Subject: Self-driving disinfection robots for our hospitals

Hello,

I buy for a regional health authority. Our night teams can't disinfect every ward and theatre by hand, so we will tender for 300 self-driving disinfection robots a year. Each should treat a room with UV-C light and dry peroxide fog, and clean the air on occupied wards, at least 80 m³ an hour.

It must pass our doors and turn in narrow bays: at most 650 mm across in any direction and 110 kg. Travelling, it must stay under 1.55 m, so that staff see over it. In work its light must reach 500 mm higher than that travelling position, to get over bed rails, but nothing may stand above 2.1 m. Our stores hold 15 W T8 tubes (26 mm, G13 caps, 437.4 mm over the caps); we want at least 90 W of them, and no glass exposed in corridors. It should carry 1.8 litres of ready-mixed peroxide.

It should travel at 0.7 m/s, climb and hold on 1 in 12 ramps, and work for 2 hours at 400 W on a 25.6 V battery, the voltage our workshops are equipped for. It should recharge without staff. If it dies in a corridor, a porter must be able to push it away.

Safety counts heavily in the scoring. Lamps and fog must go off when anyone comes near or opens the liquid compartment. No moving part may trap a hand with more than 100 N. It must stay upright when someone leans on it, 1.3 m up, with 15% of its weight. The outside is wiped daily with peroxide solution.

Bids above €24,000 each will not be considered. Please tell us where you can't meet a point.

Regards,
Head of Equipment Purchasing

**Design reasoning**

## What doors, ramps and leaning people ask

I estimate 88 kg, or 863 N. A 1 in 12 ramp pulls with 863 / 12 = 72 N; rolling drag of 2% makes it 89 N. Someone leaning with 15% of the weight at 1.3 m applies 129 × 1.3 = 168 N m.

The light must be low in corridors and high in rooms, and its glass hidden in between. That shapes the machine.

## Low in the corridor, high in the room

| Choice | Taken | Alternative | Why it loses |
|---|---|---|---|
| High light | column rising 500 mm out of the body | fixed column | always 1.87 m tall, over the 1.55 m limit |
| Side light | two panels that turn 180° | fixed tubes behind rods | glass exposed at trolley height |
| Drive | two wheels on the centre line, four castors | driven pair 150 mm further back | the front sweeps 294 + 150 = 444 mm, against 294 |
| Lift | Tr16 × 4 screw | toothed belt on a 20 mm pulley | needs 1.3 N m and a brake; the screw needs 0.28 N m and locks itself |
| Large covers | sheet bent hot, vacuum forms | injection moulding | 300 sets a year don't repay moulds over 600 mm tall at this price |

The base is 564 mm across, 588 over its bumpers; the body is 480. Seven tubes give 105 W: three round the column and two on each panel.

## Keeping the drive wheels on the floor

Each 170 mm hub motor gives 7 N m. Together they push with 14 / 0.085 = 165 N, against the 89 N needed. At 90 rpm the robot does 0.8 m/s. Their 5 N m brakes hold 118 N, against 72.

The front and rear castors are 440 mm apart. Where a ramp begins or ends, the floor departs from their line by 210 × 230 / 440 / 12 = 9.1 mm. So each wheel block slides 10 mm either way on two hardened posts. Two springs press with 177 N in the middle; the block's and wheel's own weight makes 220 N. With the wheel 10 mm down, 131 N remains. Two wheels then need a friction of 89 / 262 = 0.34, which dry rubber gives.

A 12 mm anti-roll bar ties the blocks, so they rise together but resist leaning.

## A column that rises, and yields as it sinks

The column is an aluminium extrusion of 200 mm diameter with three lamp troughs. Quartz panes and end blocks close the troughs flush, so that it is round where it passes the deck and offers no edge to shear a finger.

Column and head weigh about 130 N. The motor's 0.8 N m gives 0.8 × 2π / 0.004 × 0.3 = 377 N on the screw. The nut only pushes from below, and two springs carry 72 N of the weight, so a hand under the sinking head lifts it off the nut with 58 N. After 6 mm, at 70 N, a sensor loses the nut and bars the way down.

With the rear castors swung outward, it takes at most about 863 × 0.249 = 215 N m to tip the robot backward, so the raised head can take only 215 / 1.87 = 115 N. That puts 115 × 0.9 = 104 N m on the carriages: 810 N on each of four, 64 mm apart in height. The rails are rated at 11.4 kN.

## Panels that hide their own lamps

Each panel carries a white cover on one side and two tubes on the other. A self-locking worm motor drives it through 18 and 54 teeth: 0.5 × 3 × 0.95 = 1.4 N m. Three steel rods stand 4.5 to 7.5 mm proud of the glass. The lamp lead runs down the pivot's axis and twists over 425 mm; clamped at half opening, it turns only 90° each way.

## Peroxide at the front, electronics behind

The HDPE tank is 134 × 94 × 174 mm inside, about 2.1 litres. A pump feeds an ultrasonic chamber, and a blower carries the fog through a ring pipe to twelve nozzles in the shoulder. Tank and pump stand over a drip tray with a leak sensor.

Two fans draw ward air through prefilter, plasma cell and carbon, in that order, so that the carbon takes up the cell's ozone. Closed ducts lead it to the rear, apart from lift and electronics.

## What each family is made of

| Pieces | Material | Process |
|---|---|---|
| Side shells, rear and base covers, lamp panels | ABS, 3 mm | laser cut, bent hot, painted |
| Door, fascia, shoulder, funnel, cap, skirt | ABS | vacuum formed, routed |
| Nozzles (3,600 a year), air ducts (600) | PP, ABS | injection moulded |
| Tank, ring pipe, exhausts | HDPE | rotationally moulded |
| Fog chamber | PP | turned |
| Chassis | S235 steel, 5 mm | laser cut, tapped, powder coated |
| Body frame | stainless 304 | laser-cut decks, sawn tubes, welded |
| Column | aluminium 6063-T6 | extruded, milled |
| Axle blocks, rail and carriage plates | aluminium 6061-T6 | milled |
| Brackets | galvanised steel | laser cut, folded |

Bent sheet allows only single curves, so body and base are cylinders; double curves are left to the vacuum forms. The frame's tubes have tenons and pins that locate the decks for welding.

Hub motors, rails, screw, gear motors, castors, sensors, computer and relays are bought.

## Who may switch the lamps off

Four radars in the head, each seeing 120°, and the door switch hold a safety relay in. A person, an open door or a broken wire drops it, and lamps and atomiser go out whatever the computer does. The stop button drops the contactor for motors and lamps until someone presses reset.

Lidar, cameras and floor-level sensors watch the path. With something near, lidar and floor-level sensors hold the robot to 0.1 m/s, from which the bumper can stop it.

The main loom climbs at the rear from the base through the two lower frame decks. Leads to the moving column run unbroken in two cable chains beside the rails: data on the left, lamp power on the right. Liquid hoses stay in the front half.

## Building it and getting back in

Running gear, battery and base cover come first. The welded frame is fitted aside with lift, lamp panels, air units and electronics, then bolted on to four posts. Column, shells, shoulder and head follow; the skirt's two halves and the battery hatch close the base last.

The battery leaves through a rear hatch, after one sensor bracket and its stop. Two screws free the front skirt and bare the panel drives. Filter cassettes pull out behind two-screw grilles, and one screw frees a trough end to change a column lamp.

## Verdict, point by point

- **Size:** met; 588 mm over the bumpers, about 590 with a rear castor swung outward, of 650.
- **Height:** met; 1.37 m travelling (limit 1.55), 1.87 m raised (limit 2.1), where the upper buffers also stop a hand from lifting it further.
- **Mass:** 88 kg estimated, of 110, to be weighed.
- **Reach:** to be tested; there are 500 mm between buffers, with the highest tube ending at 1.62 m, but the limit switches respond about 8 mm before each buffer, so the lift must run on by its encoder. Nothing is left for tolerance, so the upper buffers must become slightly shorter.
- **Disinfection:** to be tested; neither the light's dose nor the fog's dryness and spread is shown.
- **Lamps:** met; 105 W of stock tubes for the 90 W asked, all hidden when stowed.
- **Liquid:** met; about 2.1 litres for 1.8.
- **Air:** to be tested; I expect 54 m³/h from each fan, so 108 for the 80 asked.
- **Speed:** met; 0.8 m/s for 0.7.
- **Ramp:** met on dry floors, at both ends of the suspension; wet floors to be tested.
- **Running time:** met; 25.6 × 40 / 400 = 2.6 hours when new. Below 78% of its capacity the battery misses the 2 hours and must be replaced.
- **Recharging:** rear contacts are fitted; the dock isn't designed yet, and docking is to be tested.
- **Pushing by hand:** a button frees the brakes, and hand releases do so without a battery; effort to be tested.
- **Lamp and fog cut-off:** to be tested: how far off the radars notice a person, and how soon the fog ends.
- **Trapping:** missed. The sinking head gives 70 N and a panel's edge 2.8 / 0.07 = 40 N at its motor's peak, but the rising head can press on something overhead with 377 − 130 = 247 N, and more at peak. So before release the head cap must rest on sprung switches that, wherever it is pressed, stop the lift on its way up before 100 N is reached. Reversing, the wheels can also press a hand on the handle against a wall with 165 N, and more at peak, as the bumper stands only 12 mm further out; handle and upper base need switching edges too.
- **Leaning:** missed. The test needs a lever of 0.15 × 1300 = 195 mm. With the mass on the axis and the front castors swung inward it is at most 210 − 19 = 191 mm ahead, and about 160 mm diagonally. Ballast doesn't help, as the test force grows with the weight. It must be declared in the bid, and before release castors and drive wheels must move outward, within the 650 mm allowed, until the robot passes in every direction with its castors swung inward and its wheel springs yielding, yet keeps its drive wheels on the floor where a ramp begins or ends.
- **Wiping:** painted covers and a drained gutter; resistance to be tested.
- **Price:** not costed; that must be done before a bid, against €24,000. Large covers without injection moulds serve it.

One more weak spot: about 100 N on the handle lifts the front castors, by estimate. Pulling the robot up a ramp already takes 89 N, so the castors' new places must raise this figure as well.

The model has none of these changes yet: its head cap still lacks the sprung switches, its handle and upper base the switching edges, its upper buffers are still too long, and its castors and drive wheels still stand too far inward.

design.py (build123d, millimetres) builds the pieces and their assembly, and ends with product, the parts list, where each made piece names the folder of its shop programs. Its other words: bodies: what moves as one, the first standing still; joins: how the copies of a body hold; joints: a tree, each at 0 in the pose drawn; stops: copies that meet at the end of a range; couples: gears, screws, belts and cables; rolls: how it runs on the floor; springs: their two ends; cables: drawn only; order: each copy with the way it comes from, and how far; show: about six seconds of the product at work; along: threaded on before the wire is fixed; yearly: how many are made in a year; spec: the ratings, loads, sizes and flows of such a product; drives: what moves each axis; tools: tool points with their payload. Part 1 of 6:

FILE: design.py
"""Self-driving disinfection robot: UV-C lamps on a rising mast and two turning side panels, peroxide fog and a plasma air filter."""

import math
from collections import defaultdict
from functools import cache

from build123d import *


# The front looks toward -y. A bearing is an angle round the body, from the front toward +x, the robot's left.
# An outline is a list of corners (u, v) or (u, v, radius).

# ---- Skin
WALL = 3
SEAM = 0.5
BASE_R, BASE_Z, BASE_SEAM_Z = 282, 58, 214
BAND_Z, BAND_T = (113, 148), 1
HATCH = 117.5  # bearing of the battery hatch's seams
BUMPER_Z, BUMPER_T, BUMPER_HALF, BUMPER_END = (76, 102), 12, 62, 4
BUMPER_LEADS = (-52, -128)  # bearings
SLOT_Z, SLOT_BACK_Y = (281, 308), -50
DIP, DIP_X = 12, (82, 128)  # the lidar slot dips at the front
BASE_TOP = [(BASE_R, BASE_SEAM_Z), (281, 254, 110), (256.5, SLOT_Z[1])]
SLOT_EDGE_R, SLOT_DRAFT, SLOT_HOLE, SLOT_HOLE_AT = 5, 4, 6, (240, 294)
BODY_R, BODY_Z = 240, 392
SKIRT = [(262.5, SLOT_Z[1] - DIP), (242, 340, 170), (BODY_R, BODY_Z)]
NOSE_H, NOSE_Z = (12, 17), (352, 394)  # the camera's nose: height at lip and brow; where it fades out
NOSE_HALF, NOSE_BLEND = (30, 17), 15  # degrees: half width at its foot and its top; width of its flank
EYE_Z, EYE, EYE_PANE, EYE_Y = 354, (98, 30), (82, 17), -249
EYE_TILT = 20  # the camera sees from 9 degrees down to 49 up: bed rails and table tops from 0.5 m, the robot's whole height from 0.9 m
LENS_X, LENS_D, LENS_RING = (-32, -12, 18, 32), 9, 0.3
DOOR_X, DOOR_Z, DOOR_CORNER = 123, (395.5, 869), 10
DOOR_FACE = [(-160, 166), (-93, 239, 30), (0, 260, 330), (93, 239, 30), (160, 166)]  # across, and forward of the centre
DOOR_FOOT_Z, FASCIA_FADE_Z = (385, 455), (1000, 1078)  # where the raised face runs out into the body
SCOOP_Z, SCOOP_X, SCOOP_DEEP, SCOOP_BLEND = (580, 674), (90, 116), 8, 26
FASCIA_Z, FASCIA_X = (871, 1075), 164
STOP_Z, STOP_Y, STOP_DISH, STOP_HOLE = 989, -226, (25, 33), 22.3  # hole: IEC 60947-5-1, 22 mm
SHELL_TOP_Z, SHELL_SPAN, SHELL_CORNER = 1055, (31.7, 130), 36
BAY, BAY_HALF, BAY_Z = 60, 16.5, (403, 872)
PANEL_HALF, PANEL_Z, PANEL_LAND = 15.5, (406, 870), 1.5  # its long edges are bevelled down to the land, and turn past the bay with 2.2 to spare
GRILLE_Z, GRILLE_HALF, GRILLE_T = (878, 980), 16.4, 1.5
GRILLE_HOLE, GRILLE_PITCH, GRILLE_COUNT = 3, (7, 6), (18, 16)
GRILLE_SCREW, GRILLE_SCREW_Z = 14, 929
BUTTON, BUTTON_Z, BUTTON_W, BUTTON_HOLE, BUTTON_L = 35, 573, 15, 12, 16
HANDLE_Z, HANDLE_BAR, HANDLE_X, HANDLE_Y = 960, (10, 45), 252, (-10, 30)
HANDLE_FLANK = (240, 45)  # radius and angle at each end of the bow, which stays 12 inside the rear bumper
SHOULDER_CENTRE_Z, SHOULDER_Z, SHOULDER_HOLE_R = 1029, 1166, 178
SHOULDER_R = math.hypot(BODY_R, FASCIA_Z[1] - SHOULDER_CENTRE_Z)  # the shoulder is a zone of a sphere
NOZZLES, NOZZLE_D, NOZZLE_RISE, NOZZLE_PINS, NOZZLE_HOLE = 12, 55, 24, 36, (28, 26)
VENT_R, VENT_HALF, VENT_W = 37.5, 15, 4  # the curved slot on either side of a nozzle
MAST_R, MAST_GAP = 100, 4
DECK = [(202, SHOULDER_Z), (196, 1178, 9), (180, 1178, 20), (152, SHOULDER_Z, 20), (MAST_R + MAST_GAP, SHOULDER_Z)]
HEAD_R, NECK_Z, RING_Z = 209, 1156, (1279, 1311)
FUNNEL = [(0, NECK_Z), (MAST_R - 1, NECK_Z, 5), (102, 1198, 55), (208, 1269, 9), (HEAD_R, RING_Z[0])]
CAP = [(HEAD_R, RING_Z[1]), (208, 1320, 8), (62, 1370, 70), (0, 1370)]
WINDOW_R, WINDOW_X, WINDOW_CORNER, WINDOW_FLOOR_Z = (118, 176), 92, 14, (1320, 1331)  # the floor is level with the cap's lip, so that liquid runs off
WINDOW_WALL, WINDOW_PANE, WINDOW_POSTS = 6, (35, WINDOW_FLOOR_Z[1], 1347), [(74, -128), (-74, -128)]
BOSS_R, BOSSES, BOSS_D, BOSS_NECK, BOSS_TOP_Z = 146, (150, -150), 22, 12, 1344  # the cap's two rear fixings
RING_SEAL, RING_SEAL_FITTED = (2, 3.5, 1), 0.8  # T section between light ring and cap: its back, each of its lips, its web
PANE_T, GLUE = 2, 0.15
REAR_VENT, REAR_VENT_W, REAR_VENT_PITCH, REAR_VENT_COUNT = 149, 5, 9, 9  # bearing and slots of each air outlet
SWITCH_Z, SWITCH_HOLE, RESET_Z, BRAKE_BUTTON_Z = 815, 22.3, 864, 1010  # main switch, reset button, and the button over the handle that frees the brakes
SAMPLE, SAMPLE_Z = -110, 898  # port through which the air sensor draws room air

# ---- Fasteners. Screws and nuts that clamp metal take thread locker; those that clamp plastic have a nylon patch.
CLEAR = {3: 3.4, 4: 4.5, 5: 5.5, 6: 6.6, 8: 9}  # ISO 273, medium
PITCH = {3: 0.5, 4: 0.7, 5: 0.8, 6: 1, 8: 1.25, 10: 1.5}
CAP_HEAD = {3: (5.5, 2.5), 4: (7, 3), 5: (8.5, 4), 6: (10, 5), 8: (13, 6)}  # ISO 4762: head, key
BUTTON_HEAD = {3: (5.7, 2), 4: (7.6, 2.5), 5: (9.5, 3)}  # ISO 7380: head, key
SUNK_HEAD, SUNK_UNDER = 2.24, 0.2  # ISO 10642, in diameters; how deep the heads lie under the band
STANDOFF = {3: (5.5, 6), 4: (7, 8), 5: (8, 8)}  # across flats, stud
THIN_NUTS, CASTOR_NUT = {8: (13, 4), 10: (16, 5), 12: (18, 6)}, (16, 8.4)  # across flats, height: ISO 4035, and ISO 4032 M10
CLINCH = {3: (4.2, 0.9, 6.3, 1.5), 4: (5.4, 0.9, 7.9, 2)}  # self-clinching nuts: diameter and length of the shank, and of the body
LARGE_WASHERS = {3: (3.2, 9, 0.8), 8: (8.4, 23, 4)}  # ISO 7093, and the thick DIN 6340
SHOULDER_SCREW = (6, 12, 9.5, 10, 4.5)  # ISO 7379 with M5: shoulder and its length, thread's length, head and its height
LEAD_IN, FINE_PITCH = 0.5, 1
SEAT_FIT, JOURNAL_FIT, PIN_FIT = 0.02, 0.01, 0.03  # interference: outer rings N7, inner rings k5, dowels
SLIP_FIT, DRIVER_WAY = 0.03, 10

# ---- Chassis and wheels
CHASSIS_R, CHASSIS_Z, CHASSIS_T = 272, 75, 5
WHEEL_R, WHEEL_W, WHEEL_X = 85, 40, 220
WHEEL_BAY, STEM_BAY = (188, 95), (130, 30)  # cut-outs: inner edge, half length
AXLE_D, AXLE_FLATS = 16, 14
GUIDE_X, GUIDE_Y, GUIDE_D, GUIDE_PLAY = 172, 55, 16, 0.06
BALL_BUSH = (24, 30)  # KH1630, one in each end of each bore: 150 N on each when standing and 390 at peak torque, of 620
SPRING_TRAVEL, STOP_CORD = 10, 2
BLOCK_L, BLOCK_T, BLOCK_H, STEM_W, CLAMP_GAP = 144, 32, 72, 50, 0.2
CAP_T, CAP_SCREWS = 8, [(17, 0), (-17, 0)]
SPRING_D, SPRING_WIRE, SPRING_COILS, SPRING_FITTED, SPRING_FREE = 27, 2.8, 10, 65, 85  # two give 177 N; with its own weight each wheel presses with 220
SPRING_SEAT, SPRING_GUIDE = (17, 30, 3), (20, 28, 5)  # washer ISO 7089 M16; the guide's stem, head and head's height
BLOCK_Z = CHASSIS_Z + STOP_CORD + SPRING_TRAVEL
BLOCK_TOP_Z = BLOCK_Z + BLOCK_H
SPRING_Z = BLOCK_TOP_Z + SPRING_SEAT[2]
GUIDE_TOP_Z = SPRING_Z + SPRING_TRAVEL + STOP_CORD
# The anti-roll bar lets both wheels rise together, but the body leans only 0.4 degrees until a wheel lifts: at 130 N m, or 135 N on the handle
ROLL_BAR_D, ROLL_BAR_Z, ROLL_BAR_BEND, ROLL_ARM, ROLL_ARM_X, ROLL_TIP_X = 12, 51, 24, 80, 112, 160
BAR_BLOCK, BAR_EAR, BAR_SCREWS, BAR_PLAY = (28, 20, 8), (52, 7.5), [(20, 0), (-20, 0)], 0.25  # width, thickness, lip; length and height of the ears
RELEASE = [(0, -24), (70, -40), (150, -40)]  # the brake's hand release, from the axle: along the wheel, and up
RELEASE_SWITCH, RELEASE_SWITCH_AT = (20, 10, 6), (36, -16)  # it opens as soon as the release leaves its rest
# The rear castors stand as far back as the chassis allows: 100 N on the handle lift the front ones, and 165 N m overturn the robot backward.
CASTORS = [(52, -210), (-52, -210), (100, 230), (-100, 230)]
CASTOR_D, CASTOR_W, CASTOR_TREAD, CASTOR_TRAIL = 50, 48, 16, 19
POSTS, POST_D, POST_PILOT = [(60, -130), (-60, -130), (100, 180), (-100, 180)], 25, (12.6, 11)  # the pilots pass the lidar deck and centre the feet
BATTERY, BATTERY_PLUG, BATTERY_PLUG_Z, CHARGE_PLUG, CHARGE_PLUG_X = (170, 300, 120), (38, 24, 16), 95, (18, 16, 10), -55
BATTERY_Y = POSTS[0][1] + POST_D / 2 + BATTERY[1] / 2  # it slides in from the rear, up to the front posts
DATA_PLUG, DATA_PLUG_X = (14, 12, 8), 55  # the pack reports charge, current and temperature on CAN
STRAP_Y, STRAP_W, STRAP_FOOT, STRAP_PLAY = (-60, 40), 30, 24, 1
FOAM_T, FOAM_FITTED = 6, 4
SHEET_T, BEND_R = 2, {2: 2.5, 3: 4, 4: 6}  # inner radius by thickness
BRACKET, BRACKET_HOLE = (32, 66, 20, 3), (22, 55)  # foot, height, width, thickness; holes
COVER_FIXINGS, BAND_FIXINGS, HATCH_FIXINGS = (0, 60, -60), (115, -115), (120, -120, 150, -150)  # bearings
LIDAR_Y, LIDAR_Z, LIDAR_BOX, LIDAR_HEAD, LIDAR_SCREWS = -220, 226, (56, 56, 36), (52, 38), [(0, 20), (0, -20)]
STAND_REACH, STAND_FOOT, STAND_W = 42, 30, 60
CHARGER, CHARGER_Y, CHARGER_LEADS = (110, 36, 25), 243, [(-128, 174), (128, 174)]
# The cliff sensors look out through the dark band, which is clear to infrared. They see the floor 410 ahead of the front castors;
# from 0.8 m/s the robot stands in 307, with 50 ms of delay and braking at 1.2 m/s2, which keeps all castors down.
CLIFFS, CLIFF_R, CLIFF_TILT, CLIFF_UP, CLIFF_WINDOW = (23, -23, 180), 236, 20, 72, 14
CLIFF_BRACKET, CLIFF_FEET = (22, 84, 40, 3), [(15, 11), (15, -11)]
# Four obstacle sensors look level through the band, each 60 degrees wide and high. From 220 ahead of the bumper they see all of the path from the floor up,
# and at the 307 of a stop their field meets the camera's. With anything nearer than 450, and backward, the robot creeps at 0.1 m/s, which the bumper stops in 9 of its 12.
LOOKOUTS, LOOKOUT_R, LOOKOUT_UP, LOOKOUT_WINDOW, LOOKOUT_BRACKET = (42, 10, -10, -42), 260, 60, 16, (22, 70, 40, 3)
OVERFLOW_WAY = (100, -25)  # the drip tray's hose goes down beside the battery, to the floor
DRAIN_WAYS = [(100, -5), (-100, -5)]  # and so do the two hoses of the shoulder's gutter
LOOM, LOOM_D, LEAD_HOLE = (0, 190), 80, 12
LIDAR_DECK_R, LIDAR_DECK_T, LIFT_WAY = 250, 4, 100  # the lift drive comes out downward
NOSE_FLOOR = (261, 15)  # the deck reaches out under the camera's nose, so that no finger gets past: radius, half width in degrees
BASE_TOP_SCREWS = [(205, -10), (-205, -10), (170, 120), (-170, 120)]
CAMERA, CAMERA_SCREWS, CAMERA_FOOT, CAMERA_BRACKET_W = (90, 25, 25), 45, 34, 60
HEAD_CAMERA_Y, HEAD_CAMERA_Z, HEAD_CAMERA_SLOT = -71, 1339, 12  # its back face; the height of the slot that it looks through

# ---- Frame
PLATE_R, PLATE_T, TOP_PLATE_T = 236.5, 4, 5
BAY_DECK_Z, UPPER_DECK_Z, TOP_PLATE_Z = 395, 884, 1043  # top faces
FRAME_Z = BAY_DECK_Z - PLATE_T
TUBE, TUBE_WALL, TUBE_R = 20, 2, 3
UPRIGHTS, HANDLE_UPRIGHT = [(105, -170), (-105, -170), (60, 205), (-60, 205)], (215, 15)
# Each upright stands on milled shoulders, with its tenons in windows of bay deck and top plate; its pin carries the upper deck.
# The frame is welded on mandrels through the pivots' seats and the door's pin holes, which keep them in line within 0.2.
TENON, TUBE_PLAY, DECK_PIN = (10, 3), 0.4, (4, 28)  # width and length
# The feet are turned and not welded. One spigot locates the frame, one clocks it in a slot, and two stand free.
FOOT_SPIGOT, FOOT_SOCKET, FOOT_PLAY = (14, 3.5), (13, 9), (0.3, 4)
FORK, FORK_HOLE = (30, TUBE + 0.3, 16.5), 6.2  # the handle's foot straddles its upright: width, gap, depth
HANDLE_SCREWS, RIVET_NUT = 24, (9, 13, 1.5, 14)  # hole, head, head's height, body's length
LUG_R, LUG_HOLE_R, LUG_W, LUG_T = 215, 224, 20, 10
SKIRT_RESTS, SKIRT_FIXINGS, REAR_SKIRT_FIXINGS = (42, -42), (86, -86), (94, -94, 135, -135)  # bearings of the skirt's lugs
SKIRT_LUG_T, SKIRT_SCREW_Z = 16, 321
SHELL_LUGS, INSERT_HOLE, INSERT_DEEP = {BAY_DECK_Z: (35, 122), UPPER_DECK_Z: (39, 81), TOP_PLATE_Z: (45, 112)}, 5, 9
SHELL_RIB, SHELL_RIB_AT, SHELL_RIB_Z = (20, 6), 22.5, (406, 879)  # depth and thickness; degrees from the bay's middle
REAR_BRACKETS = (134, -134)
HINGE, HINGE_PIN, HINGE_HOLE, KNUCKLE_D, DOOR_SWING = (-101, -206), 6, 6.2, 17, 95
WASHER, DOOR_PINS = (6.4, 12, 1.6), (14, 24)
RIB_BACK_Y = -216
RIB_END = [(82, RIB_BACK_Y), (92, -197), (111, -197)]
FASCIA_RIBS = {UPPER_DECK_Z: 62, TOP_PLATE_Z: 35}  # height: x of the screws
FASCIA_SCREW_Y = -222
LATCH_X, LATCH, LATCH_FLANGE, LATCH_SCREWS = 70, (54, 13), (24, 34, 2.5), [(-18, 12), (-18, -12)]
PLUNGER, STRIKE, LATCH_DROP, DOOR_SENSOR = (6.5, 28, 2.5), (15, 1), 12, (99, -204)  # plunger: diameter, length, how far it stands out
LOCK, LOCK_NOSE, BOLT_D, BOLT_STROKE = (16, 38), 10, 5, 6  # the lock stands under the door sensor; a spring shoots its bolt into the door's foot rib
BOLT_RAMP, BOLT_TIP_R, BOLT_SLOT = (12, 11), 2, 2.5  # a ramp on the rib pushes the bolt down; its slot leaves the latch its overtravel

# ---- Mast lift
STROKE = 500
RAIL_X, RAIL_Y, RAIL_Z, RAIL_W, RAIL_PITCH = 45, 131, (402, 1038), 15, 60  # 15 mm profile rail, M4 at 60 pitch
CARRIAGE, CARRIAGE_HOLES, CARRIAGE_Z = (61.4, 34, 28), 26, (438, 502)
LIFT_W, LIFT_T, RAIL_SEAT, RAIL_PLATE_TOP = 130, 10, 1, 1075
RAIL_WINDOWS = [(605, 130), (770, 130), (905, 80)]  # middle and length
RAIL_WINDOW_W, RAIL_FOOT_X = 58, 55
SLIDE_Z, COLUMN_SCREWS = (405, 651), [(x, z) for x in (22, -22) for z in (558, 642)]
SLIDE_Y = RAIL_Y - CARRIAGE[2]  # back of the carriage plate
SCREW_Y, SCREW_D, SCREW_LEAD = 116, 16, 4  # Tr16 x 4
# The nut only pushes: the mast lies on it by the lift block, and can be lifted off it by hand. Two springs in the block carry 72 of the mast's 130 N,
# so a hand under the sinking head parts the two with 58 N. After 6 mm, at 70 N, the pinch switch loses the nut and bars the way down.
# The switch then faces the steel screw, so its range is short, and the same on the bronze nut as on steel.
NUT, NUT_Z, NUT_PLAY, NUT_SCREW_X, NUT_SLOT, HEAD_FLOAT = (50, 26, 40), 455, 0.3, 18, 6.6, 30
LIFT_BLOCK_Z, LIFT_BLOCK_SCREW_Z, PINCH_TRAVEL = NUT_Z + NUT[2] / 2, 33, 6
FLOAT_SPRING_D, FLOAT_SPRING_WIRE, FLOAT_SPRING_COILS, FLOAT_SPRING_FITTED, FLOAT_SPRING_FREE = 12, 1.2, 14, 25, 60
FLOAT_SPRING_X, FLOAT_POCKET = 17, 12.5
THRUST_BEARING, TOP_BEARING, PIVOT_BEARING = (12, 28, 8), (8, 16, 5), (15, 28, 7)  # 7001, 688, 6902
HOUSING_D, HOUSING_SCREW_R, HOUSING_BORE, HOUSING_PILOT = 58, 23, 24, 34
TOP_BLOCK, TOP_BLOCK_Z, TOP_BLOCK_SCREW_X = (54, 25, 15), 1025, 22
BUFFER, TOP_BUFFER_X, LOW_BUFFERS = 10, 14, [(45, 97), (-45, 97)]
LIFT_MOTOR_D, LIFT_MOTOR_L, LIFT_MOTOR_BOSS, LIFT_MOTOR_PCD, LIFT_SHAFT = 42, 124, 25, 35, (8, 22)
LIFT_MOUNT, LIFT_DROP, COUPLING = (52, 64), 60, (20, 25)
ANGLE, ANGLE_HOLE, ANGLE_X = (30, 30, 80, 3), 20, 28
LIMIT_X = 16
# Two cable chains, 16 x 10 inside, whose links open to lay plugged leads in: data on the left, the lamps' leads on the right
CHAIN, CHAIN_R, CHAIN_TOP_Z = (22.5, 15), 38, 735  # width and thickness; its bend, which begins so high with the mast down and rises by half the stroke
ANCHOR, ANCHOR_X, ANCHOR_Z, ANCHOR_SCREWS = (27, 20, 4), 88, (470, 690), [(31, 0), (44, 0)]  # their ends: width, length, ear; on carriage and rail plate

# ---- Mast, lamps and head frame
COLUMN_Z, COLUMN_WALL, COLUMN_PAD, COLUMN_RIB = (550, 1150), 2.5, 7, (16, 4.5)
COLUMN_PAD_X, COLUMN_FLAT_Z = 15, SLIDE_Z[1] + 2  # inner edge of the two pads; they are milled flat up to this height
TROUGHS, TROUGH = (0, 120, 240), (58, 20, 30)  # floor's distance from the axis, half width, flare of its sides
PORTS, PORT_R, PORT_D = (60, 180, 300), 86, 12
LAMP_D, LAMP_L, LAMP_PINS, LAMP_PIN, LAMP_RISE = 26, 437, 12.7, (2.4, 7), 22  # T8 tube, G13 caps
HOLDER_SPAN = 438.2  # IEC 60081: a 15 W tube is 437.4 at most over its caps, and 451.6 over its pins
HOLDER_T, HOLDER_SCREW, HOLDER_FOOT = 8, 11, 3
HOLDER_LEAD, HOLDER_LEAD_Z, HOLDER_SPIGOT = 11, -1, (8.6, 10.6, 6.5)  # the leads leave through an insulating spigot, which lines their hole
MAST_LAMP_Z, MAST_MIRROR_T, MAST_MIRROR_L = 903, 1, 466
# Quartz panes and end blocks close the troughs flush, so that the mast is round wherever it passes the deck
MAST_PANE, TROUGH_END_T, TROUGH_LIP, PANE_PLAY, END_SCREW = (4, 470), 12, (1.5, 6), 0.1, (8, 25)  # screw: counterbore, grip
# A soft foam strip on each flank holds the pane against the lips with about 25 N; coat and the trough's scatter of 0.5 squeeze it by 28 to 43%
PANE_STRIP, PANE_STRIP_FITTED = (5, 3), 2
HEAD_PLATE_T, HEAD_POST_R, FUNNEL_HOLE, TALL_POST = 6, 45, 120, 120
HEAD_DECK_R, HEAD_DECK_Z, LIGHT_STRIP = 196, NECK_Z + TALL_POST + PLATE_T, (6, 14)
DECK_POST_R, SHOULDER_POST_R = 135, 187
WIPER, WIPER_BITE, WIPER_BEAD = (6, 5, 2.5), (0.2, 1), 0.6  # foot, height, wall; its grip in the deck's hole and on the mast
WIPER_LIP = 1  # so thin that the mast sinks through it by its own weight
WIPER_RING, WIPER_GROOVE = (129.5, 8), (111, 3)  # radius and thickness of the ring under the deck, and of the groove in it that keeps the wiper's foot
DRAINS, DRAIN_D, DRAIN_HOSE, DRAIN_NECK = [(66, -101), (-66, -101)], 6, 8, 7  # flush in the gutter's floor
# Four radars hang under the head deck and look through the funnel's plastic, each 120 degrees wide and from 10 up to 70 down
RADARS, RADAR_R, RADAR_TILT, RADAR_DOWN = (0, 90, 180, 270), 120, 30, 30
RADAR_BRACKET, RADAR_FEET = (28, 42, 64, 3), [(21, 20), (21, -20)]

# ---- Lamp panels
PIVOT_R, PANEL_TURN = 200, 180
CARRIER_Z, CARRIER_R, CARRIER_LAMP_X = (410, 865), 68, 20  # between the end plates
MIRROR, MIRROR_T = [(-60, 14), (-38, -8, 3.5), (38, -8, 3.5), (60, 14)], 1.5
MIRROR_LEAD_Z, MIRROR_LEAD_DROP = 441, 1.7  # the leads pass the reflector's bushing so far under its middle
# Lamp lead and bond twist along the pivot's axis, from a clip on the upper housing to a clip at the reflector's foot; a tube shades them from the lamps.
LAMP_LEAD_D, BOND_D = 4, 1.5
LEAD_TUBE, LEAD_TUBE_MOUTH, LEAD_TUBE_GAP = (12, 1, 398), 0.3, 1  # diameter, wall, length; chamfer of its bore; the liner's nose fills the gap under the upper plate
LEAD_CLIP, LEAD_CLIP_EAR = (5, 10, 11), (11.5, 9, 1, 4.3)  # DIN 3016: bore, outside and width of the lined loop; reach, width, thickness and hole of the ear
CLIP_SPACER, CLIP_WASHER = (4.3, 8, 8), (4.3, 12, 1.6)  # under the upper clip, and DIN 7349 under the lower
UPPER_CLIP_TURN, LOWER_CLIP_Z, CLIP_APPROACH = 30, 459, (41, 31)  # lead and bond turn toward the upper clip so far from the axis
GUARDS, GUARD_D, PANEL_LUGS = [(40, 30), (0, 33), (-40, 30)], 6, (10, -10)  # the rods stand 4.5 to 7.5 proud of the glass
PIVOT_PILOT, PIVOT_FLANGE, PIVOT_COLLAR, PIVOT_SCREW_X, PIVOT_BORE = 12, 38, (19, 12), 14, 9
SEAT_MOUTH, PIVOT_FLOAT = 1, 2  # the bearings lie so deep in their housings; the upper pivot slides so far each way in its bearing
STOP_PIN_R, STOP_PIN = 58, (6, 12)
MODULE, TEETH, BACKLASH = 1, (18, 54), 0.08
WHEEL_GEAR, PINION, GEAR_Z = (8, 8, 24, 12), (9, 7, 14, 6), 363  # width of teeth, hub's length and diameter, bore
GEAR_CENTRES = MODULE * sum(TEETH) / 2
WORM_BOX, WORM_END, WORM_CAN, WORM_HOLES, WORM_SHAFT = (46, 32, 25), 14.5, (24.4, 31), (33, 18), (6, 14)
WORM_POSTS, WORM_DROP = [(27, 45), (-27, 45)], 30
MAGNET, SENSOR, SENSOR_GAP = (8, 3), (8, 30), 3  # the gap is set by the sensor's thread
LIGHT_SEAL, LIGHT_SEAL_AT, LIGHT_SEAL_Z = (20, 2), 20.6, 430  # depth, and width in degrees; degrees from the bay's middle

# ---- Air and fog
DUCT, DUCT_Z, DUCT_BACK, DUCT_WALL = (100, 66), 945, (160, 13), 2.5  # back: its distance from the axis, and its bosses' height
DUCT_MOUTH, DUCT_DROP, DUCT_FLANGE_R = (133, 86), 4, 226
DUCT_STAND, DUCT_FEET = (26, 95, 104, SHEET_T), [(17, 44), (17, -44)]
# From the fan outward, so that the carbon takes up the cell's ozone. The foam is pushed in tight, and keeps the others.
FILTERS = {"Carbon filter": (95, 61, 15), "Plasma cell": (95.5, 61.5, 25), "Prefilter": (97.5, 63.5, 20)}
PULL_TAB = (14, 20, 1)  # it lies folded in the face of each cassette
CONTACT_D, CONTACT_SPAN, CONTACT_BAR = 10, 40, (56, 14, 8)  # two sprung poles in the duct's roof feed the cell, which slides out under them
FAN, FAN_T, FAN_HOLES, FAN_BORE = 60, 38, 50, 57  # each draws about 54 m3/h, at 340 Pa, through its grille, filters and exhaust
# A closed exhaust leads each fan's air round the mast to its slots in the rear cover, so that neither ward air nor fog reaches lift and electrics
EXHAUST_X, EXHAUST_H, EXHAUST_WALL, EXHAUST_CORNER = (105, 147), 104, 3, 6
EXHAUST_WRAP, EXHAUST_FLARE_Y = 42, 172  # degrees round the mast; it widens behind the cable chain
EXHAUST_IN, EXHAUST_OUT = (126, 48, (62, 62)), (227.5, 46, (50, 80))  # each face's distance from the axis, its half width, its window
EXHAUST_BRACKET, EXHAUST_BRACKET_Y, EXHAUST_FEET, EXHAUST_SCREWS = (26, 72, 64, 3), 65, [(17, 22), (17, -22)], 44
FAN_SEAL, FAN_SEAL_FITTED, VENT_SEAL = (10, 8), 6, (8, 12)  # foam strips: width, thickness
TANK, TANK_Y, TANK_CORNER, TANK_NECK = (140, 100, 180), -155, 16, (46, 24)
DRIP_Z, DRIP_FLOOR, DRIP_RIM, DRIP_SCREWS, DRIP_DRAFT, SHORT_POST = 408, (150, 184), (184, 210), (172, 112), 5, 40
DRIP_Y, OVERFLOW, LEAK_SENSOR = -118, (58, -44), (30, -44)  # the tray lies under tank, pump and all hose joints
BRIDGE, BRIDGE_Y, BRIDGE_DRAIN = (70, 3), -68, (66, 5, 56)  # width and thickness; slots, which keep drips from the tray's rim: x, width, length
CHAMBER_Y, CHAMBER_D, CHAMBER_H, CHAMBER_WALL, CHAMBER_FLOOR = -160, 80, 150, 4, 20
CHAMBER_FLANGE, CHAMBER_SCREW_R, LID_T, GASKET_T, GASKET_SEAT = (104, 10), 46, 6, 2, (82, 1.6)
ATOMISER, ATOMISER_BOSS, LIQUID = (62, 25), (24, 4), 35  # the liquid stands so high over the discs
CHAMBER_SENSOR = (28, 17)
CHAMBER_PORT_X, AIR_INLET, RISER_X, RISER = 27, (-24, 20), 18, (32, 1.5)
# The blower's 6 m3/h dent the pool by 3 mm. Fog enters the riser sideways, over a splash plate, and rises at 2.5 m/s, so that drops fall back.
RISER_DROP, RISER_PORT, SPLASH_DRAIN = 32, 20, 4
AIR_SEAL = (31, 3, 2.1)  # diameter; thickness free and fitted
RISER_SEAT, RISER_TOP_Z, SLEEVE, SLEEVE_Z, HOSE_CLIP = 36, 1062, (38, 34), 1046, (9, 0.7)
PIPE, PIPE_CORNER = (36, 2.5), 3.5
PIPE_R = math.hypot(RISER_X, CHAMBER_Y)
PIPE_Z = SHOULDER_CENTRE_Z + PIPE_R * math.tan(math.radians(NOZZLE_RISE))
NOZZLE_WALL, NOZZLE_SPIGOT, NOZZLE_BEAD, NOZZLE_MOUTH, NOZZLE_PIN_D = 2.5, 9, 0.3, 18, 5
NOZZLE_SEAL = (12, 4.5, 1.5)  # hole, depth, flange: each nozzle swivels in it to meet its opening, and is pulled out by its two pin holes
NOZZLE_L = SHOULDER_R - PIPE_R / math.cos(math.radians(NOZZLE_RISE)) - PIPE[0] / 2
SADDLE_BEARINGS, SADDLE_W, SADDLE_EAR, SADDLE_FOOT, SADDLE_ARM, SADDLE_MOUTH = (39, -39, 141, -141), 14, 30, 7, 4, 37.2

# ---- Electronics
TRAY_X, TRAY_Y, TRAY_W, TRAY_T, TRAY_FLANGE, TRAY_SCREWS = 114, 65, 140, 4, 30, (20, 90)
TRAY_GAP = 1.5  # under the upper deck, whose screws stand in the flange as pins
BOARD_T, BOARD_EDGE, BOARD_LIFT = 1.6, 5, 10
CONTROL_BOARD, CONTROL_BOARD_X, CONTROL_BOARD_PROPS = (160, 120), 52, [(-6, 44), (-6, -44)]
POWER_BOARD, POWER_BOARD_Z, POWER_BOARD_SCREWS, TERMINAL_H = (130, 70), 600, (88, 60), 10  # on the back of the rail plate
EAR, EAR_T = 12, 2  # every boxed unit has an ear with an M4 hole at each end
BOXES = {"Wheel driver": (110, 60, 32), "Contactor": (90, 40, 55), "Safety relay": (110, 40, 75), "Main fuse": (84, 26, 25), "Cliff sensor": (40, 18, 14),
         "Computer": (180, 125, 48), "Router": (110, 60, 25), "Ballast": (132, 40, 28), "Plasma supply": (110, 50, 35), "Atomiser driver": (110, 55, 30),
         "Converter": (110, 60, 30), "Dosing pump": (84, 48, 62), "Blower": (110, 32, 76), "Loudspeaker": (84, 30, 50), "Air sensor": (74, 36, 24),
         "Presence radar": (64, 30, 16), "Head terminal": (104, 24, 14), "Level sensor": (44, 40, 14), "Charge diode": (84, 26, 20), "Branch fuse": (78, 30, 30),
         "Wheel fuse": (68, 26, 30), "Lamp relay": (100, 26, 50), "Obstacle sensor": (40, 18, 14)}
SOCKET, SOCKET_PITCH, SOCKET_ROW = (8, 5), 10, -12  # the row of keyed sockets on top of each: width, height; where a second row lies
GROMMETS, GROMMET_D = [(172, 8), (-172, 8)], 40


# ---- Drawing aids
LOW = (Align.CENTER, Align.CENTER, Align.MIN)
HIGH = (Align.CENTER, Align.CENTER, Align.MAX)
UP, DOWN, FRONT, REAR, LEFT, RIGHT = (0, 0, 1), (0, 0, -1), (0, -1, 0), (0, 1, 0), (1, 0, 0), (-1, 0, 0)
SIDES = (1, -1)
CUT = Mode.SUBTRACT


def polar(r, bearing):
    return r * math.sin(math.radians(bearing)), -r * math.cos(math.radians(bearing))


def facing(point, way, x=None):
    """A place whose z axis points the given way."""
    return Plane(origin=point, z_dir=way, x_dir=x or ((0, way[0], 0) if way[0] else LEFT)).location


def radial(r, bearing, z):
    """A place on the round body: z outward, y up."""
    return Rot(0, 0, bearing) * facing((0, -r, z), FRONT)


def pair(x, y):
    return [(x, y), (-x, y)]


def grid(dx, dy, centre=(0, 0)):
    return sorted({(centre[0] + i * dx / 2, centre[1] + j * dy / 2) for i in SIDES for j in SIDES})


def ring(r, count, start=0, centre=(0, 0)):
    return [(centre[0] + x, centre[1] + y) for x, y in (polar(r, start + 360 * k / count) for k in range(count))]


def plan(places, points=((0, 0),)):
    """Where the points of each place lie in the plan."""
    return [tuple((place * Pos(*p)).position)[:2] for place in places for p in points]


def corners(points):
    """The lines and arcs of a closed outline."""
    spots, bends = [Vector(p[0], p[1]) for p in points], []
    for k, here in enumerate(spots):
        if len(points[k]) < 3 or not points[k][2]:
            bends.append([here])
            continue
        back, on = (spots[k - 1] - here).normalized(), (spots[(k + 1) % len(spots)] - here).normalized()
        half, r = math.radians(back.get_angle(on)) / 2, points[k][2]
        bends.append([here + back * r / math.tan(half), here + (back + on).normalized() * (r / math.sin(half) - r), here + on * r / math.tan(half)])
    edges = []
    for bend, following in zip(bends, bends[1:] + bends[:1]):
        if len(bend) == 3:
            edges.append(Edge.make_three_point_arc(*bend))
        if (bend[-1] - following[0]).length > 1e-6:
            edges.append(Edge.make_line(bend[-1], following[0]))
    return edges


def outline(points):
    face = Face(Wire(corners(points)))
    return face if face.normal_at().Z > 0 else -face


def parallel(points, gap):
    """The open line that runs a gap to the left of the given one."""
    spots, result = [Vector(p[0], p[1]) for p in points], []
    ways = [(b - a).normalized() for a, b in zip(spots, spots[1:])]
    for point, spot, a, b in zip(points, spots, ways[:1] + ways, ways + ways[-1:]):
        shifted = spot + Vector(-(a + b).Y, (a + b).X) * gap / (1 + a.dot(b))
        result.append((shifted.X, shifted.Y, *(r - gap * math.copysign(1, a.cross(b).Z) for r in point[2:])))
    return result


def strip(points, thickness):
    """The section of a wall that lies to the left of a line."""
    return outline(list(points) + parallel(points, thickness)[::-1])


def run_on(points, start=10, end=10):
    """The same line, made longer at its ends."""
    def past(a, b, length):
        return tuple(Vector(*a[:2]) + (Vector(*a[:2]) - Vector(*b[:2])).normalized() * length)[:2]
    return [past(points[0], points[1], start), *points[1:-1], past(points[-1], points[-2], end)]


@cache
def sampled(points):
    return [tuple(edge @ (k / 16))[:2] for edge in corners(points)[:-1] for k in range(17)]


def height_of(points, u):
    """v at u on an open line whose u rises."""
    spots = sampled(tuple(points))
    a, b = next((a, b) for a, b in zip(spots, spots[1:]) if a[0] <= u < b[0])
    return a[1] + (b[1] - a[1]) * (u - a[0]) / (b[0] - a[0])


def ease(value, start, end):
    """Rises smoothly from 0 at start to 1 at end."""
    t = min(max((value - start) / (end - start), 0), 1)
    return t * t * (3 - 2 * t)


def steps(start, end, count):
    return [start + (end - start) * k / count for k in range(count + 1)]


def curved(r, thickness, span, heights):
    """A part of a cylinder's wall, of outer radius r, between two bearings."""
    with BuildPart() as wall:
        with BuildSketch(Plane.XZ.rotated((0, 0, span[0] - 90))):
            with Locations((r, heights[0])):
                Rectangle(thickness, heights[1] - heights[0], align=(Align.MAX, Align.MIN))
        revolve(axis=Axis.Z, revolution_arc=span[1] - span[0])
    return wall.part


def turned(points):
    """A solid of revolution from an outline of (radius, z)."""
    with BuildPart() as solid:
        with BuildSketch(Plane.XZ):
            add(outline(points))
        revolve(axis=Axis.Z)
    return solid.part


def between(low, high):
    """Trims the part being built to two heights."""
    with Locations((0, 0, low)):
        Box(4 * BASE_R, 4 * BASE_R, high - low, align=LOW, mode=Mode.INTERSECT)


def drill(places, d, depth):
    """Holes in the part being built, from each place against its z."""
    with Locations(*places):
        Cylinder(d / 2, depth, align=HIGH, mode=CUT)


def pierce(*tables):
    """Round holes in the sketch being built, from tables of diameter: centres."""
    for table in tables:
        for d, centres in table.items():
            with Locations(*centres):
                Circle(d / 2, mode=CUT)


def bent(points, thickness, width):
    """A bent strip whose edge line lies in XZ."""
    with BuildPart() as sheet:
        with BuildSketch(Plane.XZ):
            add(strip(points, thickness))
        extrude(amount=width / 2, both=True)
    return sheet.part


def sleeve(bore, outside, length):
    with BuildPart() as part:
        Cylinder(outside / 2, length, align=LOW)
        Cylinder(bore / 2, length, align=LOW, mode=CUT)
    return part.part


def disc(r, thickness, *holes):
    """A round plate whose top face lies at z = 0."""
    with BuildPart() as plate:
        with BuildSketch():
            Circle(r)
            pierce(*holes)
        extrude(amount=-thickness)
    return plate.part


def outer_bend(thickness):
    return BEND_R[thickness] + thickness


def ears(name):
    return pair((BOXES[name][0] - EAR) / 2, 0)


def ear_holes(units):
    return [hole for name, place in units for hole in plan([place], ears(name))]


def spun(bearings, place=Location()):
    return [Rot(0, 0, a) * place for a in bearings]


def on_wall(across, up, lean=0):
    """A place on the outer face of an angle bracket's wall, which leans so far over its foot."""
    return Rot(0, lean, 0) * facing((0, across, up), RIGHT)


# ---- Where the units stand
FLIP = Rot(180, 0, 0)
LIDAR_DECK_Z = SLOT_Z[1] + LIDAR_DECK_T
AXLES = spun((0, 180), facing((GUIDE_X, 0, WHEEL_R), LEFT))
GUIDES = [(s * GUIDE_X, t * GUIDE_Y) for s in SIDES for t in SIDES]
BAR_PIVOTS = [facing((s * (ROLL_ARM_X - ROLL_BAR_BEND - BAR_BLOCK[1] / 2), ROLL_ARM, CHASSIS_Z - CHASSIS_T), RIGHT) for s in SIDES]
BAR_TIP_X = ROLL_ARM_X + ROLL_BAR_BEND + BAR_BLOCK[1] / 2
BAR_TIPS = [facing((s * BAR_TIP_X, 0, CHASSIS_Z - CHASSIS_T), LEFT) for s in SIDES]
CLIFF_STANDS, CLIFF_EYE = spun(CLIFFS, Pos(0, -CLIFF_R, CHASSIS_Z) * Rot(0, 0, 90)), on_wall(0, CLIFF_UP, -CLIFF_TILT)
CLIFF_WINDOW_Z = CHASSIS_Z + CLIFF_UP / math.cos(math.radians(CLIFF_TILT)) - (BASE_R - WALL / 2 - CLIFF_R) * math.tan(math.radians(CLIFF_TILT))
CLIFF_WINDOWS = [radial(BASE_R + 1, a, CLIFF_WINDOW_Z) for a in CLIFFS]
LOOKOUT_STANDS = spun(LOOKOUTS, Pos(0, -LOOKOUT_R, CHASSIS_Z) * Rot(0, 0, 90))
RADAR_STANDS = spun(RADARS, Pos(0, -RADAR_R, HEAD_DECK_Z - PLATE_T) * Rot(0, 0, -90) * FLIP)
STRAPS, STRAP_HOLES = [Pos(0, y, CHASSIS_Z) for y in STRAP_Y], pair(BATTERY[0] / 2 + STRAP_FOOT - 7, 0)
BATTERY_STOP, ANGLE_FEET = Pos(0, BATTERY_Y + BATTERY[1] / 2, CHASSIS_Z) * Rot(0, 0, 90), grid(0, 2 * ANGLE_X, (ANGLE_HOLE, 0))
LIDAR_STAND, STAND_HOLES = Pos(0, LIDAR_Y, CHASSIS_Z) * Rot(0, 0, 90), grid(0, 40, (STAND_REACH + STAND_FOOT - 10, 0))
CAMERA_HOLES = grid(0, 40, (CAMERA_FOOT - 9, 0))
EYE_SEAT = facing((0, EYE_Y, EYE_Z), FRONT) * Rot(-EYE_TILT, 0, 0)
EYE_BACK = (EYE_SEAT * Pos(0, 0, -2 * PANE_T - SEAM - CAMERA[2])).position  # back face of the camera
NOSE_CAMERA = Pos(0, EYE_BACK.Y - (EYE_BACK.Z - LIDAR_DECK_Z) * math.tan(math.radians(EYE_TILT)), LIDAR_DECK_Z) * Rot(0, 0, 90)
HEAD_CAMERA = Pos(0, HEAD_CAMERA_Y, HEAD_DECK_Z) * Rot(0, 0, 90)
BOSS_POSTS = [polar(BOSS_R, a) for a in BOSSES]
CHARGER_SCREWS = pair(CHARGER[0] / 2 - 8, 0)
DRUMS = spun((BAY, -BAY), Pos(0, -PIVOT_R))
HOUSING_SCREWS, THRUST_SEAT = ring(HOUSING_SCREW_R, 3, 60), Pos(0, SCREW_Y, FRAME_Z) * Rot(0, 0, 180)
PANEL_SCREWS = [(x, y + PIVOT_R) for x, y in (polar(LUG_HOLE_R, a) for a in PANEL_LUGS)]
PIN_LAG = 2 * math.degrees(math.asin(STOP_PIN[0] / 2 / STOP_PIN_R))
DECK_PINS = [polar(STOP_PIN_R, 90 - PIN_LAG), polar(STOP_PIN_R, 90 + PANEL_TURN + PIN_LAG)]
WORM = Pos(0, GEAR_CENTRES, FRAME_Z - WORM_DROP - PLATE_T) * Rot(0, 0, -90)
WORM_SCREWS = grid(*WORM_HOLES, (WORM_END - WORM_BOX[0] / 2, 0))
RAIL_BACK_Y = RAIL_Y - RAIL_SEAT + LIFT_T
RAIL_HOLES = [RAIL_PITCH * k for k in range(-5, 6)]
RAIL_FEET = pair(RAIL_FOOT_X, RAIL_BACK_Y - 4.5)
RAIL_STAY = Pos(0, RAIL_BACK_Y, TOP_PLATE_Z) * Rot(0, 0, 90)
CHAIN_RISE = CHAIN_R - (RAIL_BACK_Y - SLIDE_Y + LIFT_T) / 2  # from each plate to the middle of the chain
ANCHORS = [[Pos(s * ANCHOR_X, z) * Rot(0, 0, 90 + 90 * s) for s in SIDES] for z in ANCHOR_Z]
TRAY_L = UPPER_DECK_Z - PLATE_T - TRAY_GAP - BAY_DECK_Z
TRAYS = [facing((s * TRAY_X, TRAY_Y, BAY_DECK_Z + TRAY_L / 2), (s, 0, 0), UP) for s in SIDES]

TRAY_FIXINGS = [p for s in SIDES for p in grid(0, TRAY_SCREWS[1], (s * (TRAY_X + TRAY_SCREWS[0]), TRAY_Y))]
CHAMBER_SCREWS = ring(CHAMBER_SCREW_R, 4)
SADDLES = spun(SADDLE_BEARINGS, facing((0, -PIPE_R, TOP_PLATE_Z), RIGHT))
SADDLE_SCREWS = plan(SADDLES, [(SADDLE_EAR, 0)])
DUCT_SEAT = Pos(0, -DUCT_BACK[0], UPPER_DECK_Z) * Rot(0, 0, 90)
EXHAUST_SEATS = [Pos(s * (EXHAUST_X[1] + RIVET_NUT[2] + EXHAUST_BRACKET[3]), EXHAUST_BRACKET_Y, UPPER_DECK_Z) * Rot(0, 0, 90 + 90 * s) for s in SIDES]
DECK_POSTS, SHOULDER_POSTS, HEAD_POSTS = ring(DECK_POST_R, 4, 45), ring(SHOULDER_POST_R, 4, 45), ring(HEAD_POST_R, 4, 45)
COLUMN_PORTS = [polar(PORT_R, a) for a in PORTS]
SKIRT_LUGS = SKIRT_RESTS + SKIRT_FIXINGS + REAR_SKIRT_FIXINGS
SKIRT_SCREWS = [polar(LUG_HOLE_R, a) for a in SKIRT_LUGS]
DRIP_POSTS = grid(*DRIP_SCREWS, (0, DRIP_Y))
BUMPER_HOLES = [radial(BASE_R, a, sum(BUMPER_Z) / 2) for a in BUMPER_LEADS]
BASE_TOP_HOLES = {CLEAR[4]: BASE_TOP_SCREWS + SKIRT_SCREWS[2:], POST_D + 2: POSTS, LIDAR_HEAD[0] + 4: [(0, LIDAR_Y)], LIFT_WAY: [(0, SCREW_Y)], LOOM_D: [LOOM],
                  LEAD_HOLE + 2: [OVERFLOW_WAY, *DRAIN_WAYS]}
SLOT_HOLES = [facing((x, SLOT_BACK_Y - SLOT_DRAFT, z), FRONT) for x, z in pair(*SLOT_HOLE_AT)]
ON_CHASSIS = [*(("Wheel driver", place) for place in spun((45, -45), Pos(0, -200))), ("Contactor", Pos(150, 140)), ("Safety relay", Pos(-147, 140)),
              ("Main fuse", Pos(126, 75) * Rot(0, 0, 90)), ("Charge diode", Pos(-126, 75) * Rot(0, 0, 90)), ("Wheel fuse", Pos(126, -65) * Rot(0, 0, 90))]
ON_BRIDGE = [("Dosing pump", Pos(-23, -62)), ("Level sensor", Pos(43, -81))]
ON_RAIL_PLATE = [("Branch fuse", Pos(0, 522))]
OVER_CHAMBER = [("Blower", Pos(AIR_INLET[0], CHAMBER_Y) * Rot(0, 0, 90))]
ON_UPPER_DECK = [("Loudspeaker", Pos(170, 74) * Rot(0, 0, 90)), ("Air sensor", Pos(-171, 72) * Rot(0, 0, 90))]
ON_HEAD_DECK = [("Head terminal", Pos(0, 72))]
ON_TRAYS = ([("Computer", Pos(-130, 0)), ("Router", Pos(175, 0) * Rot(0, 0, 90))],
            [(name, Pos(x, 0) * Rot(0, 0, 90)) for name, x in (*(("Ballast", x) for x in (200, 150, 100, 50)), ("Plasma supply", -15), ("Atomiser driver", -85),
                                                               ("Converter", -165), ("Lamp relay", -214))])


def bracket_places(r, bearings, z):
    """Angle brackets whose edges touch a round cover from inside."""
    return spun(bearings, Pos(0, -math.sqrt(r * r - BRACKET[2] ** 2 / 4), z) * Rot(0, 0, 90))


def base_screws(bearings, r=BASE_R + BAND_T):
    return [radial(r, a, CHASSIS_Z + BRACKET_HOLE[1]) for a in bearings]


def board_holes(size):
    return grid(*POWER_BOARD_SCREWS) if size == POWER_BOARD else grid(size[0] - 2 * BOARD_EDGE, size[1] - 2 * BOARD_EDGE) + CONTROL_BOARD_PROPS


BASE_BRACKETS = bracket_places(BASE_R - WALL, COVER_FIXINGS + BAND_FIXINGS + HATCH_FIXINGS, CHASSIS_Z)
REAR_FIXINGS = plan(bracket_places(BODY_R - WALL, REAR_BRACKETS, 0), [(BRACKET_HOLE[0], 0)])
REAR_COVER_SCREWS = [radial(BODY_R, a, z + BRACKET_HOLE[1]) for a in REAR_BRACKETS for z in (BAY_DECK_Z, UPPER_DECK_Z)]
GRILLE_SCREWS = [radial(BODY_R, s * GRILLE_SCREW, GRILLE_SCREW_Z) for s in SIDES]

# Where each plug stands on its board
POWER_PORTS = {"plus": (-44, -12), "minus": (-44, 12), "contactor": (-16, 25), "converter": (22, 25), "relay": (58, 11), "control": (58, -11)}
CONTROL_PORTS = dict(zip(("lift", "lift encoder", "left panel", "right panel", "pump", "valve", "blower", "left fan", "right fan",
                          "low limit", "high limit", "left shut", "left open", "right shut", "right open", "level", "left cliff", "right cliff",
                          "switched", "supply", "computer", "wheels", "interlock", "button", "lamps", "plasma", "fog", "air", "head", "chamber",
                          "battery", "dock", "bolt", "door", "pinch", "safety", "lock", "leak", "rear cliff"),
                         [(x, y) for y in (53, -53) for x in range(-60, 61, 15)] + [(x, y) for x in (-73, 73) for y in range(40, -41, -16)]
                         + [(x, -33) for x in range(-60, 61, 15)]))


# ---- Formed covers
@cache
def base_top_form(inset):
    """The base's shoulder with the floor and back wall of the lidar slot, as a solid."""
    side = run_on(parallel(BASE_TOP, inset))
    floor = [(-2 * BASE_R, SLOT_Z[0]), (-DIP_X[1], SLOT_Z[0], 60), (-DIP_X[0], SLOT_Z[0] - DIP, 60)]
    floor += [(-p[0], *p[1:]) for p in floor[::-1]]
    back = run_on(parallel([(SLOT_BACK_Y, SLOT_Z[1]), (SLOT_BACK_Y - SLOT_DRAFT, SLOT_Z[0])], inset), 30, 30)
    with BuildPart() as slot:
        with BuildSketch(Plane.XZ):
            add(outline(parallel(floor, -inset) + pair(2 * BASE_R, BODY_Z)))
        extrude(amount=2 * BASE_R)
        with BuildSketch(Plane.YZ):
            add(outline(back + [(10, back[1][1]), (10, BODY_Z), (back[0][0], BODY_Z)]))
        extrude(amount=3 * BASE_R, both=True, mode=CUT)
    with BuildPart() as form:
        add(turned([(0, side[0][1]), *side, (0, side[-1][1])]), rotation=(0, 0, 90))
        between(0, SLOT_Z[1] - inset)
        add(slot.part, mode=CUT)
        rim = [e for e in form.edges() if e.bounding_box().min.Z > SLOT_Z[1] - inset - 1
               or abs(e.center().X) > DIP_X[1] and e.bounding_box().size.Z > DIP + 5 and e.bounding_box().size.Y < 20]
        fillet(rim, SLOT_EDGE_R - 0.7 * inset)
    return form.part


def make_base_top():
    with BuildPart() as top:
        add(base_top_form(0))
        between(BASE_SEAM_Z, BODY_Z)
        add(base_top_form(WALL), mode=CUT)
        with BuildSketch(Plane.XY.offset(BASE_SEAM_Z)):
            for d, centres in BASE_TOP_HOLES.items():
                with Locations(*centres):
                    Circle(d / 2)
        extrude(amount=BODY_Z - BASE_SEAM_Z, mode=CUT)
        drill(SLOT_HOLES, SLOT_HOLE, 3 * WALL)
    return top.part


SKIRT_SIDE = run_on([(p[1], p[0], *p[2:]) for p in SKIRT], 40, 40)


def skirt_radius(bearing, z):
    rise = (z - SKIRT[0][1]) / (BODY_Z - SKIRT[0][1])
    half = NOSE_HALF[0] + (NOSE_HALF[1] - NOSE_HALF[0]) * rise * abs(rise)
    nose = NOSE_H[0] + (NOSE_H[1] - NOSE_H[0]) * ease(z, SKIRT[0][1] - DIP, NOSE_Z[0])
    return height_of(SKIRT_SIDE, z) + nose * ease(z, *NOSE_Z[::-1]) * ease(abs(bearing), half, half - NOSE_BLEND)


@cache
def skirt_form(inset, past=0):
    """The flared skirt with the camera's nose, as a solid that runs on past both rims."""
    bearings, sections = steps(-180, 180, 90), []
    for z in steps(SKIRT[0][1] - past, BODY_Z + past, 12 + past // 4):
        spots = []
        for a in bearings[:-1]:
            r = skirt_radius(a, z)
            lean, turn = skirt_radius(a, z + 0.5) - skirt_radius(a, z - 0.5), (skirt_radius(a + 0.5, z) - skirt_radius(a - 0.5, z)) / math.radians(r)
            spots.append(Vector(*polar(r - inset * math.hypot(1, lean, turn), a), z))
        sections.append(Wire([Edge.make_spline(spots, periodic=True, parameters=bearings)]))
    return Solid.make_loft(sections)


SKIRT_LIP = [(DIP_X[0], SLOT_Z[1] - DIP - 1), (DIP_X[1], SLOT_Z[1]), (2 * BASE_R, SLOT_Z[1])]


def skirt_screws(bearings):
    lean = math.degrees(math.atan(height_of(SKIRT_SIDE, SKIRT_SCREW_Z - 0.5) - height_of(SKIRT_SIDE, SKIRT_SCREW_Z + 0.5)))
    return [radial(height_of(SKIRT_SIDE, SKIRT_SCREW_Z) + 0.05, a, SKIRT_SCREW_Z) * Rot(-lean, 0, 0) for a in bearings]


@cache
def skirt_ring():
    with BuildPart() as skirt:
        add(skirt_form(0))
        add(skirt_form(WALL, 8), mode=CUT)
        with BuildSketch(Plane.XZ):  # the lower rim hangs down only over the lidar
            add(outline(SKIRT_LIP + [(2 * BASE_R, BASE_SEAM_Z), (DIP_X[0], BASE_SEAM_Z)]))
            mirror(about=Plane.YZ)
        extrude(amount=2 * BASE_R, mode=CUT)
        with Locations((0, SLOT_BACK_Y, SLOT_Z[1])):
            Box(3 * BASE_R, 2 * BASE_R, 2 * DIP, align=(Align.CENTER, Align.MIN, Align.MAX), mode=CUT)
        drill([place * Pos(0, 0, 1) for place in skirt_screws(SKIRT_FIXINGS + REAR_SKIRT_FIXINGS)], CLEAR[4], 2 * WALL)
    return skirt.part


def make_skirt():  # it parts at the sides and comes off by two screws, which bares the panel drives and the camera
    with BuildPart() as skirt:
        add(skirt_ring())
        split(bisect_by=Plane.XZ.offset(SEAM / 2), keep=Keep.TOP)
        with BuildSketch(Plane.XZ):
            with Locations((0, EYE_Z)):
                SlotOverall(*EYE)
        extrude(amount=2 * BASE_R, mode=CUT)
    return skirt.part


def make_rear_skirt():  # it covers the lift's coupling and the trays' screws
    with BuildPart() as skirt:
        add(skirt_ring())
        split(bisect_by=Plane.XZ.offset(-SEAM / 2), keep=Keep.BOTTOM)
    return skirt.part


def front_depth(x, z):
    """How far door and fascia stand forward of the centre."""
    plain = math.sqrt(BODY_R**2 - x * x)
    raised = max(height_of(DOOR_FACE, x) - plain, 0) if abs(x) < DOOR_FACE[-1][0] else 0
    scoop = ease(x, *SCOOP_X) * ease(z, SCOOP_Z[0], SCOOP_Z[0] + SCOOP_BLEND) * ease(z, SCOOP_Z[1], SCOOP_Z[1] - SCOOP_BLEND)
    return plain + raised * ease(z, *DOOR_FOOT_Z) * ease(z, *FASCIA_FADE_Z[::-1]) - SCOOP_DEEP * scoop


def front_inside(x, z, inset):
    """The same for the face that lies a wall's thickness behind."""
    u = v = 0
    for _ in range(4):
        normal = (front_depth(x + u - 1, z + v) - front_depth(x + u + 1, z + v), front_depth(x + u, z + v - 1) - front_depth(x + u, z + v + 1), 2)
        u, v, w = (part * inset / math.hypot(*normal) for part in normal)
    return front_depth(x + u, z + v) - w


@cache
def front_form(half, heights, inset=0, back=150):
    """The solid behind the door's or the fascia's face."""
    across, sections = steps(-half, half, round(half / 3)), []
    for z in steps(*heights, round((heights[1] - heights[0]) / 10)):
        spots = [Vector(x, -front_inside(x, z, inset), z) for x in across]
        rear = [spots[-1], Vector(half, -back, z), Vector(-half, -back, z), spots[0]]
        sections.append(Wire([Edge.make_spline(spots, parameters=across), *(Edge.make_line(a, b) for a, b in zip(rear, rear[1:]))]))
    return Solid.make_loft(sections)


def front_room(half, heights):
    return front_form(half + 6, (heights[0] - 6, heights[1] + 6), WALL, 140)


DOOR_EDGE = [(DOOR_X - 2 * DOOR_CORNER, DOOR_Z[0]), (DOOR_X, DOOR_Z[0], DOOR_CORNER), (DOOR_X, DOOR_Z[0] + 2 * DOOR_CORNER)]


def make_door():
    with BuildPart() as door:
        add(front_form(DOOR_X, DOOR_Z))
        add(front_room(DOOR_X, DOOR_Z), mode=CUT)
        with BuildSketch(Plane.XZ):  # its lower corners are round
            add(strip(DOOR_EDGE[::-1], DOOR_CORNER))
            mirror(about=Plane.YZ)
        extrude(amount=BASE_R, mode=CUT)
    return door.part


def stop_dish(grown):
    line = parallel([(0, 0), (STOP_DISH[0], 0, 6), (STOP_DISH[1], 24)], -grown)
    line = run_on(line, 0, 10)
    return facing((0, STOP_Y, STOP_Z), FRONT) * turned(line + [(0, line[-1][1])])


FASCIA_EDGE = [(DOOR_X, FASCIA_Z[0] - 10), (DOOR_X, SHELL_TOP_Z + SEAM, SHELL_CORNER - 6), (FASCIA_X + 10, SHELL_TOP_Z + SEAM)]


def make_fascia():
    with BuildPart() as fascia:
        add(front_form(FASCIA_X, (FASCIA_Z[0], FASCIA_Z[1] - SEAM)))
        add(stop_dish(0), mode=CUT)
        fillet(fascia.edges(Select.LAST).filter_by(GeomType.BSPLINE), WALL + SEAM)
        add(front_room(FASCIA_X, FASCIA_Z) - stop_dish(WALL), mode=CUT)
        with BuildSketch(Plane.XZ):
            add(outline(FASCIA_EDGE + [(FASCIA_EDGE[-1][0], FASCIA_EDGE[0][1])]))
            mirror(about=Plane.YZ)
            with Locations((0, STOP_Z)):
                Circle(STOP_HOLE / 2)
        extrude(amount=BASE_R, mode=CUT)
    return fascia.part


NOZZLE_PLACES = [Pos(0, 0, SHOULDER_CENTRE_Z) * Rot(0, 0, 360 * k / NOZZLES) * Rot(90 - NOZZLE_RISE, 0, 0) * Pos(0, 0, SHOULDER_R) for k in range(NOZZLES)]
NOZZLE_CUT = Pos(0, 0, -WALL) * Rot(NOZZLE_RISE, 0, 0)  # the openings run level through the wall


def nozzle_openings():
    with BuildSketch() as openings:
        Ellipse(*NOZZLE_HOLE)
        for middle in (0, 180):
            SlotArc(Edge.make_circle(VENT_R, start_angle=middle - VENT_HALF, end_angle=middle + VENT_HALF), VENT_W)
    return openings.sketch


def shoulder_form(inset, low):
    with BuildPart() as form:
        with BuildSketch(Plane.XZ.rotated((0, 0, 105))) as section:
            with Locations((0, SHOULDER_CENTRE_Z)):
                Circle(SHOULDER_R - inset)
            with Locations((0, low)):
                Rectangle(BASE_R, SHOULDER_Z - inset - low, align=Align.MIN, mode=Mode.INTERSECT)
            fillet(section.vertices().group_by(Axis.Y)[-1].sort_by(Axis.X)[-1], WALL + 1 - 0.7 * inset)
        revolve(axis=Axis.Z)
    return form.part


def make_shoulder():
    with BuildPart() as shoulder:
        add(shoulder_form(0, FASCIA_Z[1]))
        add(shoulder_form(WALL, SHELL_TOP_Z), mode=CUT)
        drill([(0, 0, SHOULDER_Z)], 2 * SHOULDER_HOLE_R, WALL)
        drill([(*p, SHOULDER_Z) for p in SHOULDER_POSTS], CLEAR[5], WALL)
        for place in NOZZLE_PLACES:
            extrude(place * NOZZLE_CUT * nozzle_openings(), amount=5 * WALL, both=True, mode=CUT)
    return shoulder.part


def head_window(grown=0):
    with BuildSketch() as window:
        Circle(WINDOW_R[1] + grown)
        Circle(WINDOW_R[0] - grown, mode=CUT)
        Rectangle(2 * (WINDOW_X + grown), HEAD_R, align=(Align.CENTER, Align.MAX), mode=Mode.INTERSECT)
        fillet(window.vertices(), WINDOW_CORNER + grown)
    return window.sketch


def make_head_cap():
    with BuildPart() as cap:
        with BuildSketch(Plane.XZ):
            add(strip(run_on(CAP, 5, 0), WALL))
        revolve(axis=Axis.Z)
        between(RING_Z[1], CAP[-1][1] + 1)
        extrude(Pos(0, 0, RING_Z[1]) * head_window(), amount=60, mode=CUT)
        drill([(*p, CAP[-1][1]) for p in BOSS_POSTS], BOSS_NECK, CAP[-1][1] - RING_Z[1])
    return cap.part


def make_funnel():
    with BuildPart() as funnel:
        with BuildSketch(Plane.XZ):
            add(strip(run_on(FUNNEL, 0, 5), WALL))
        revolve(axis=Axis.Z)
        between(NECK_Z - 1, RING_Z[0])
        drill([(0, 0, NECK_Z + WALL)], FUNNEL_HOLE, WALL)
        drill([(*p, NECK_Z + WALL) for p in COLUMN_PORTS], CLEAR[5], WALL)
    return funnel.part
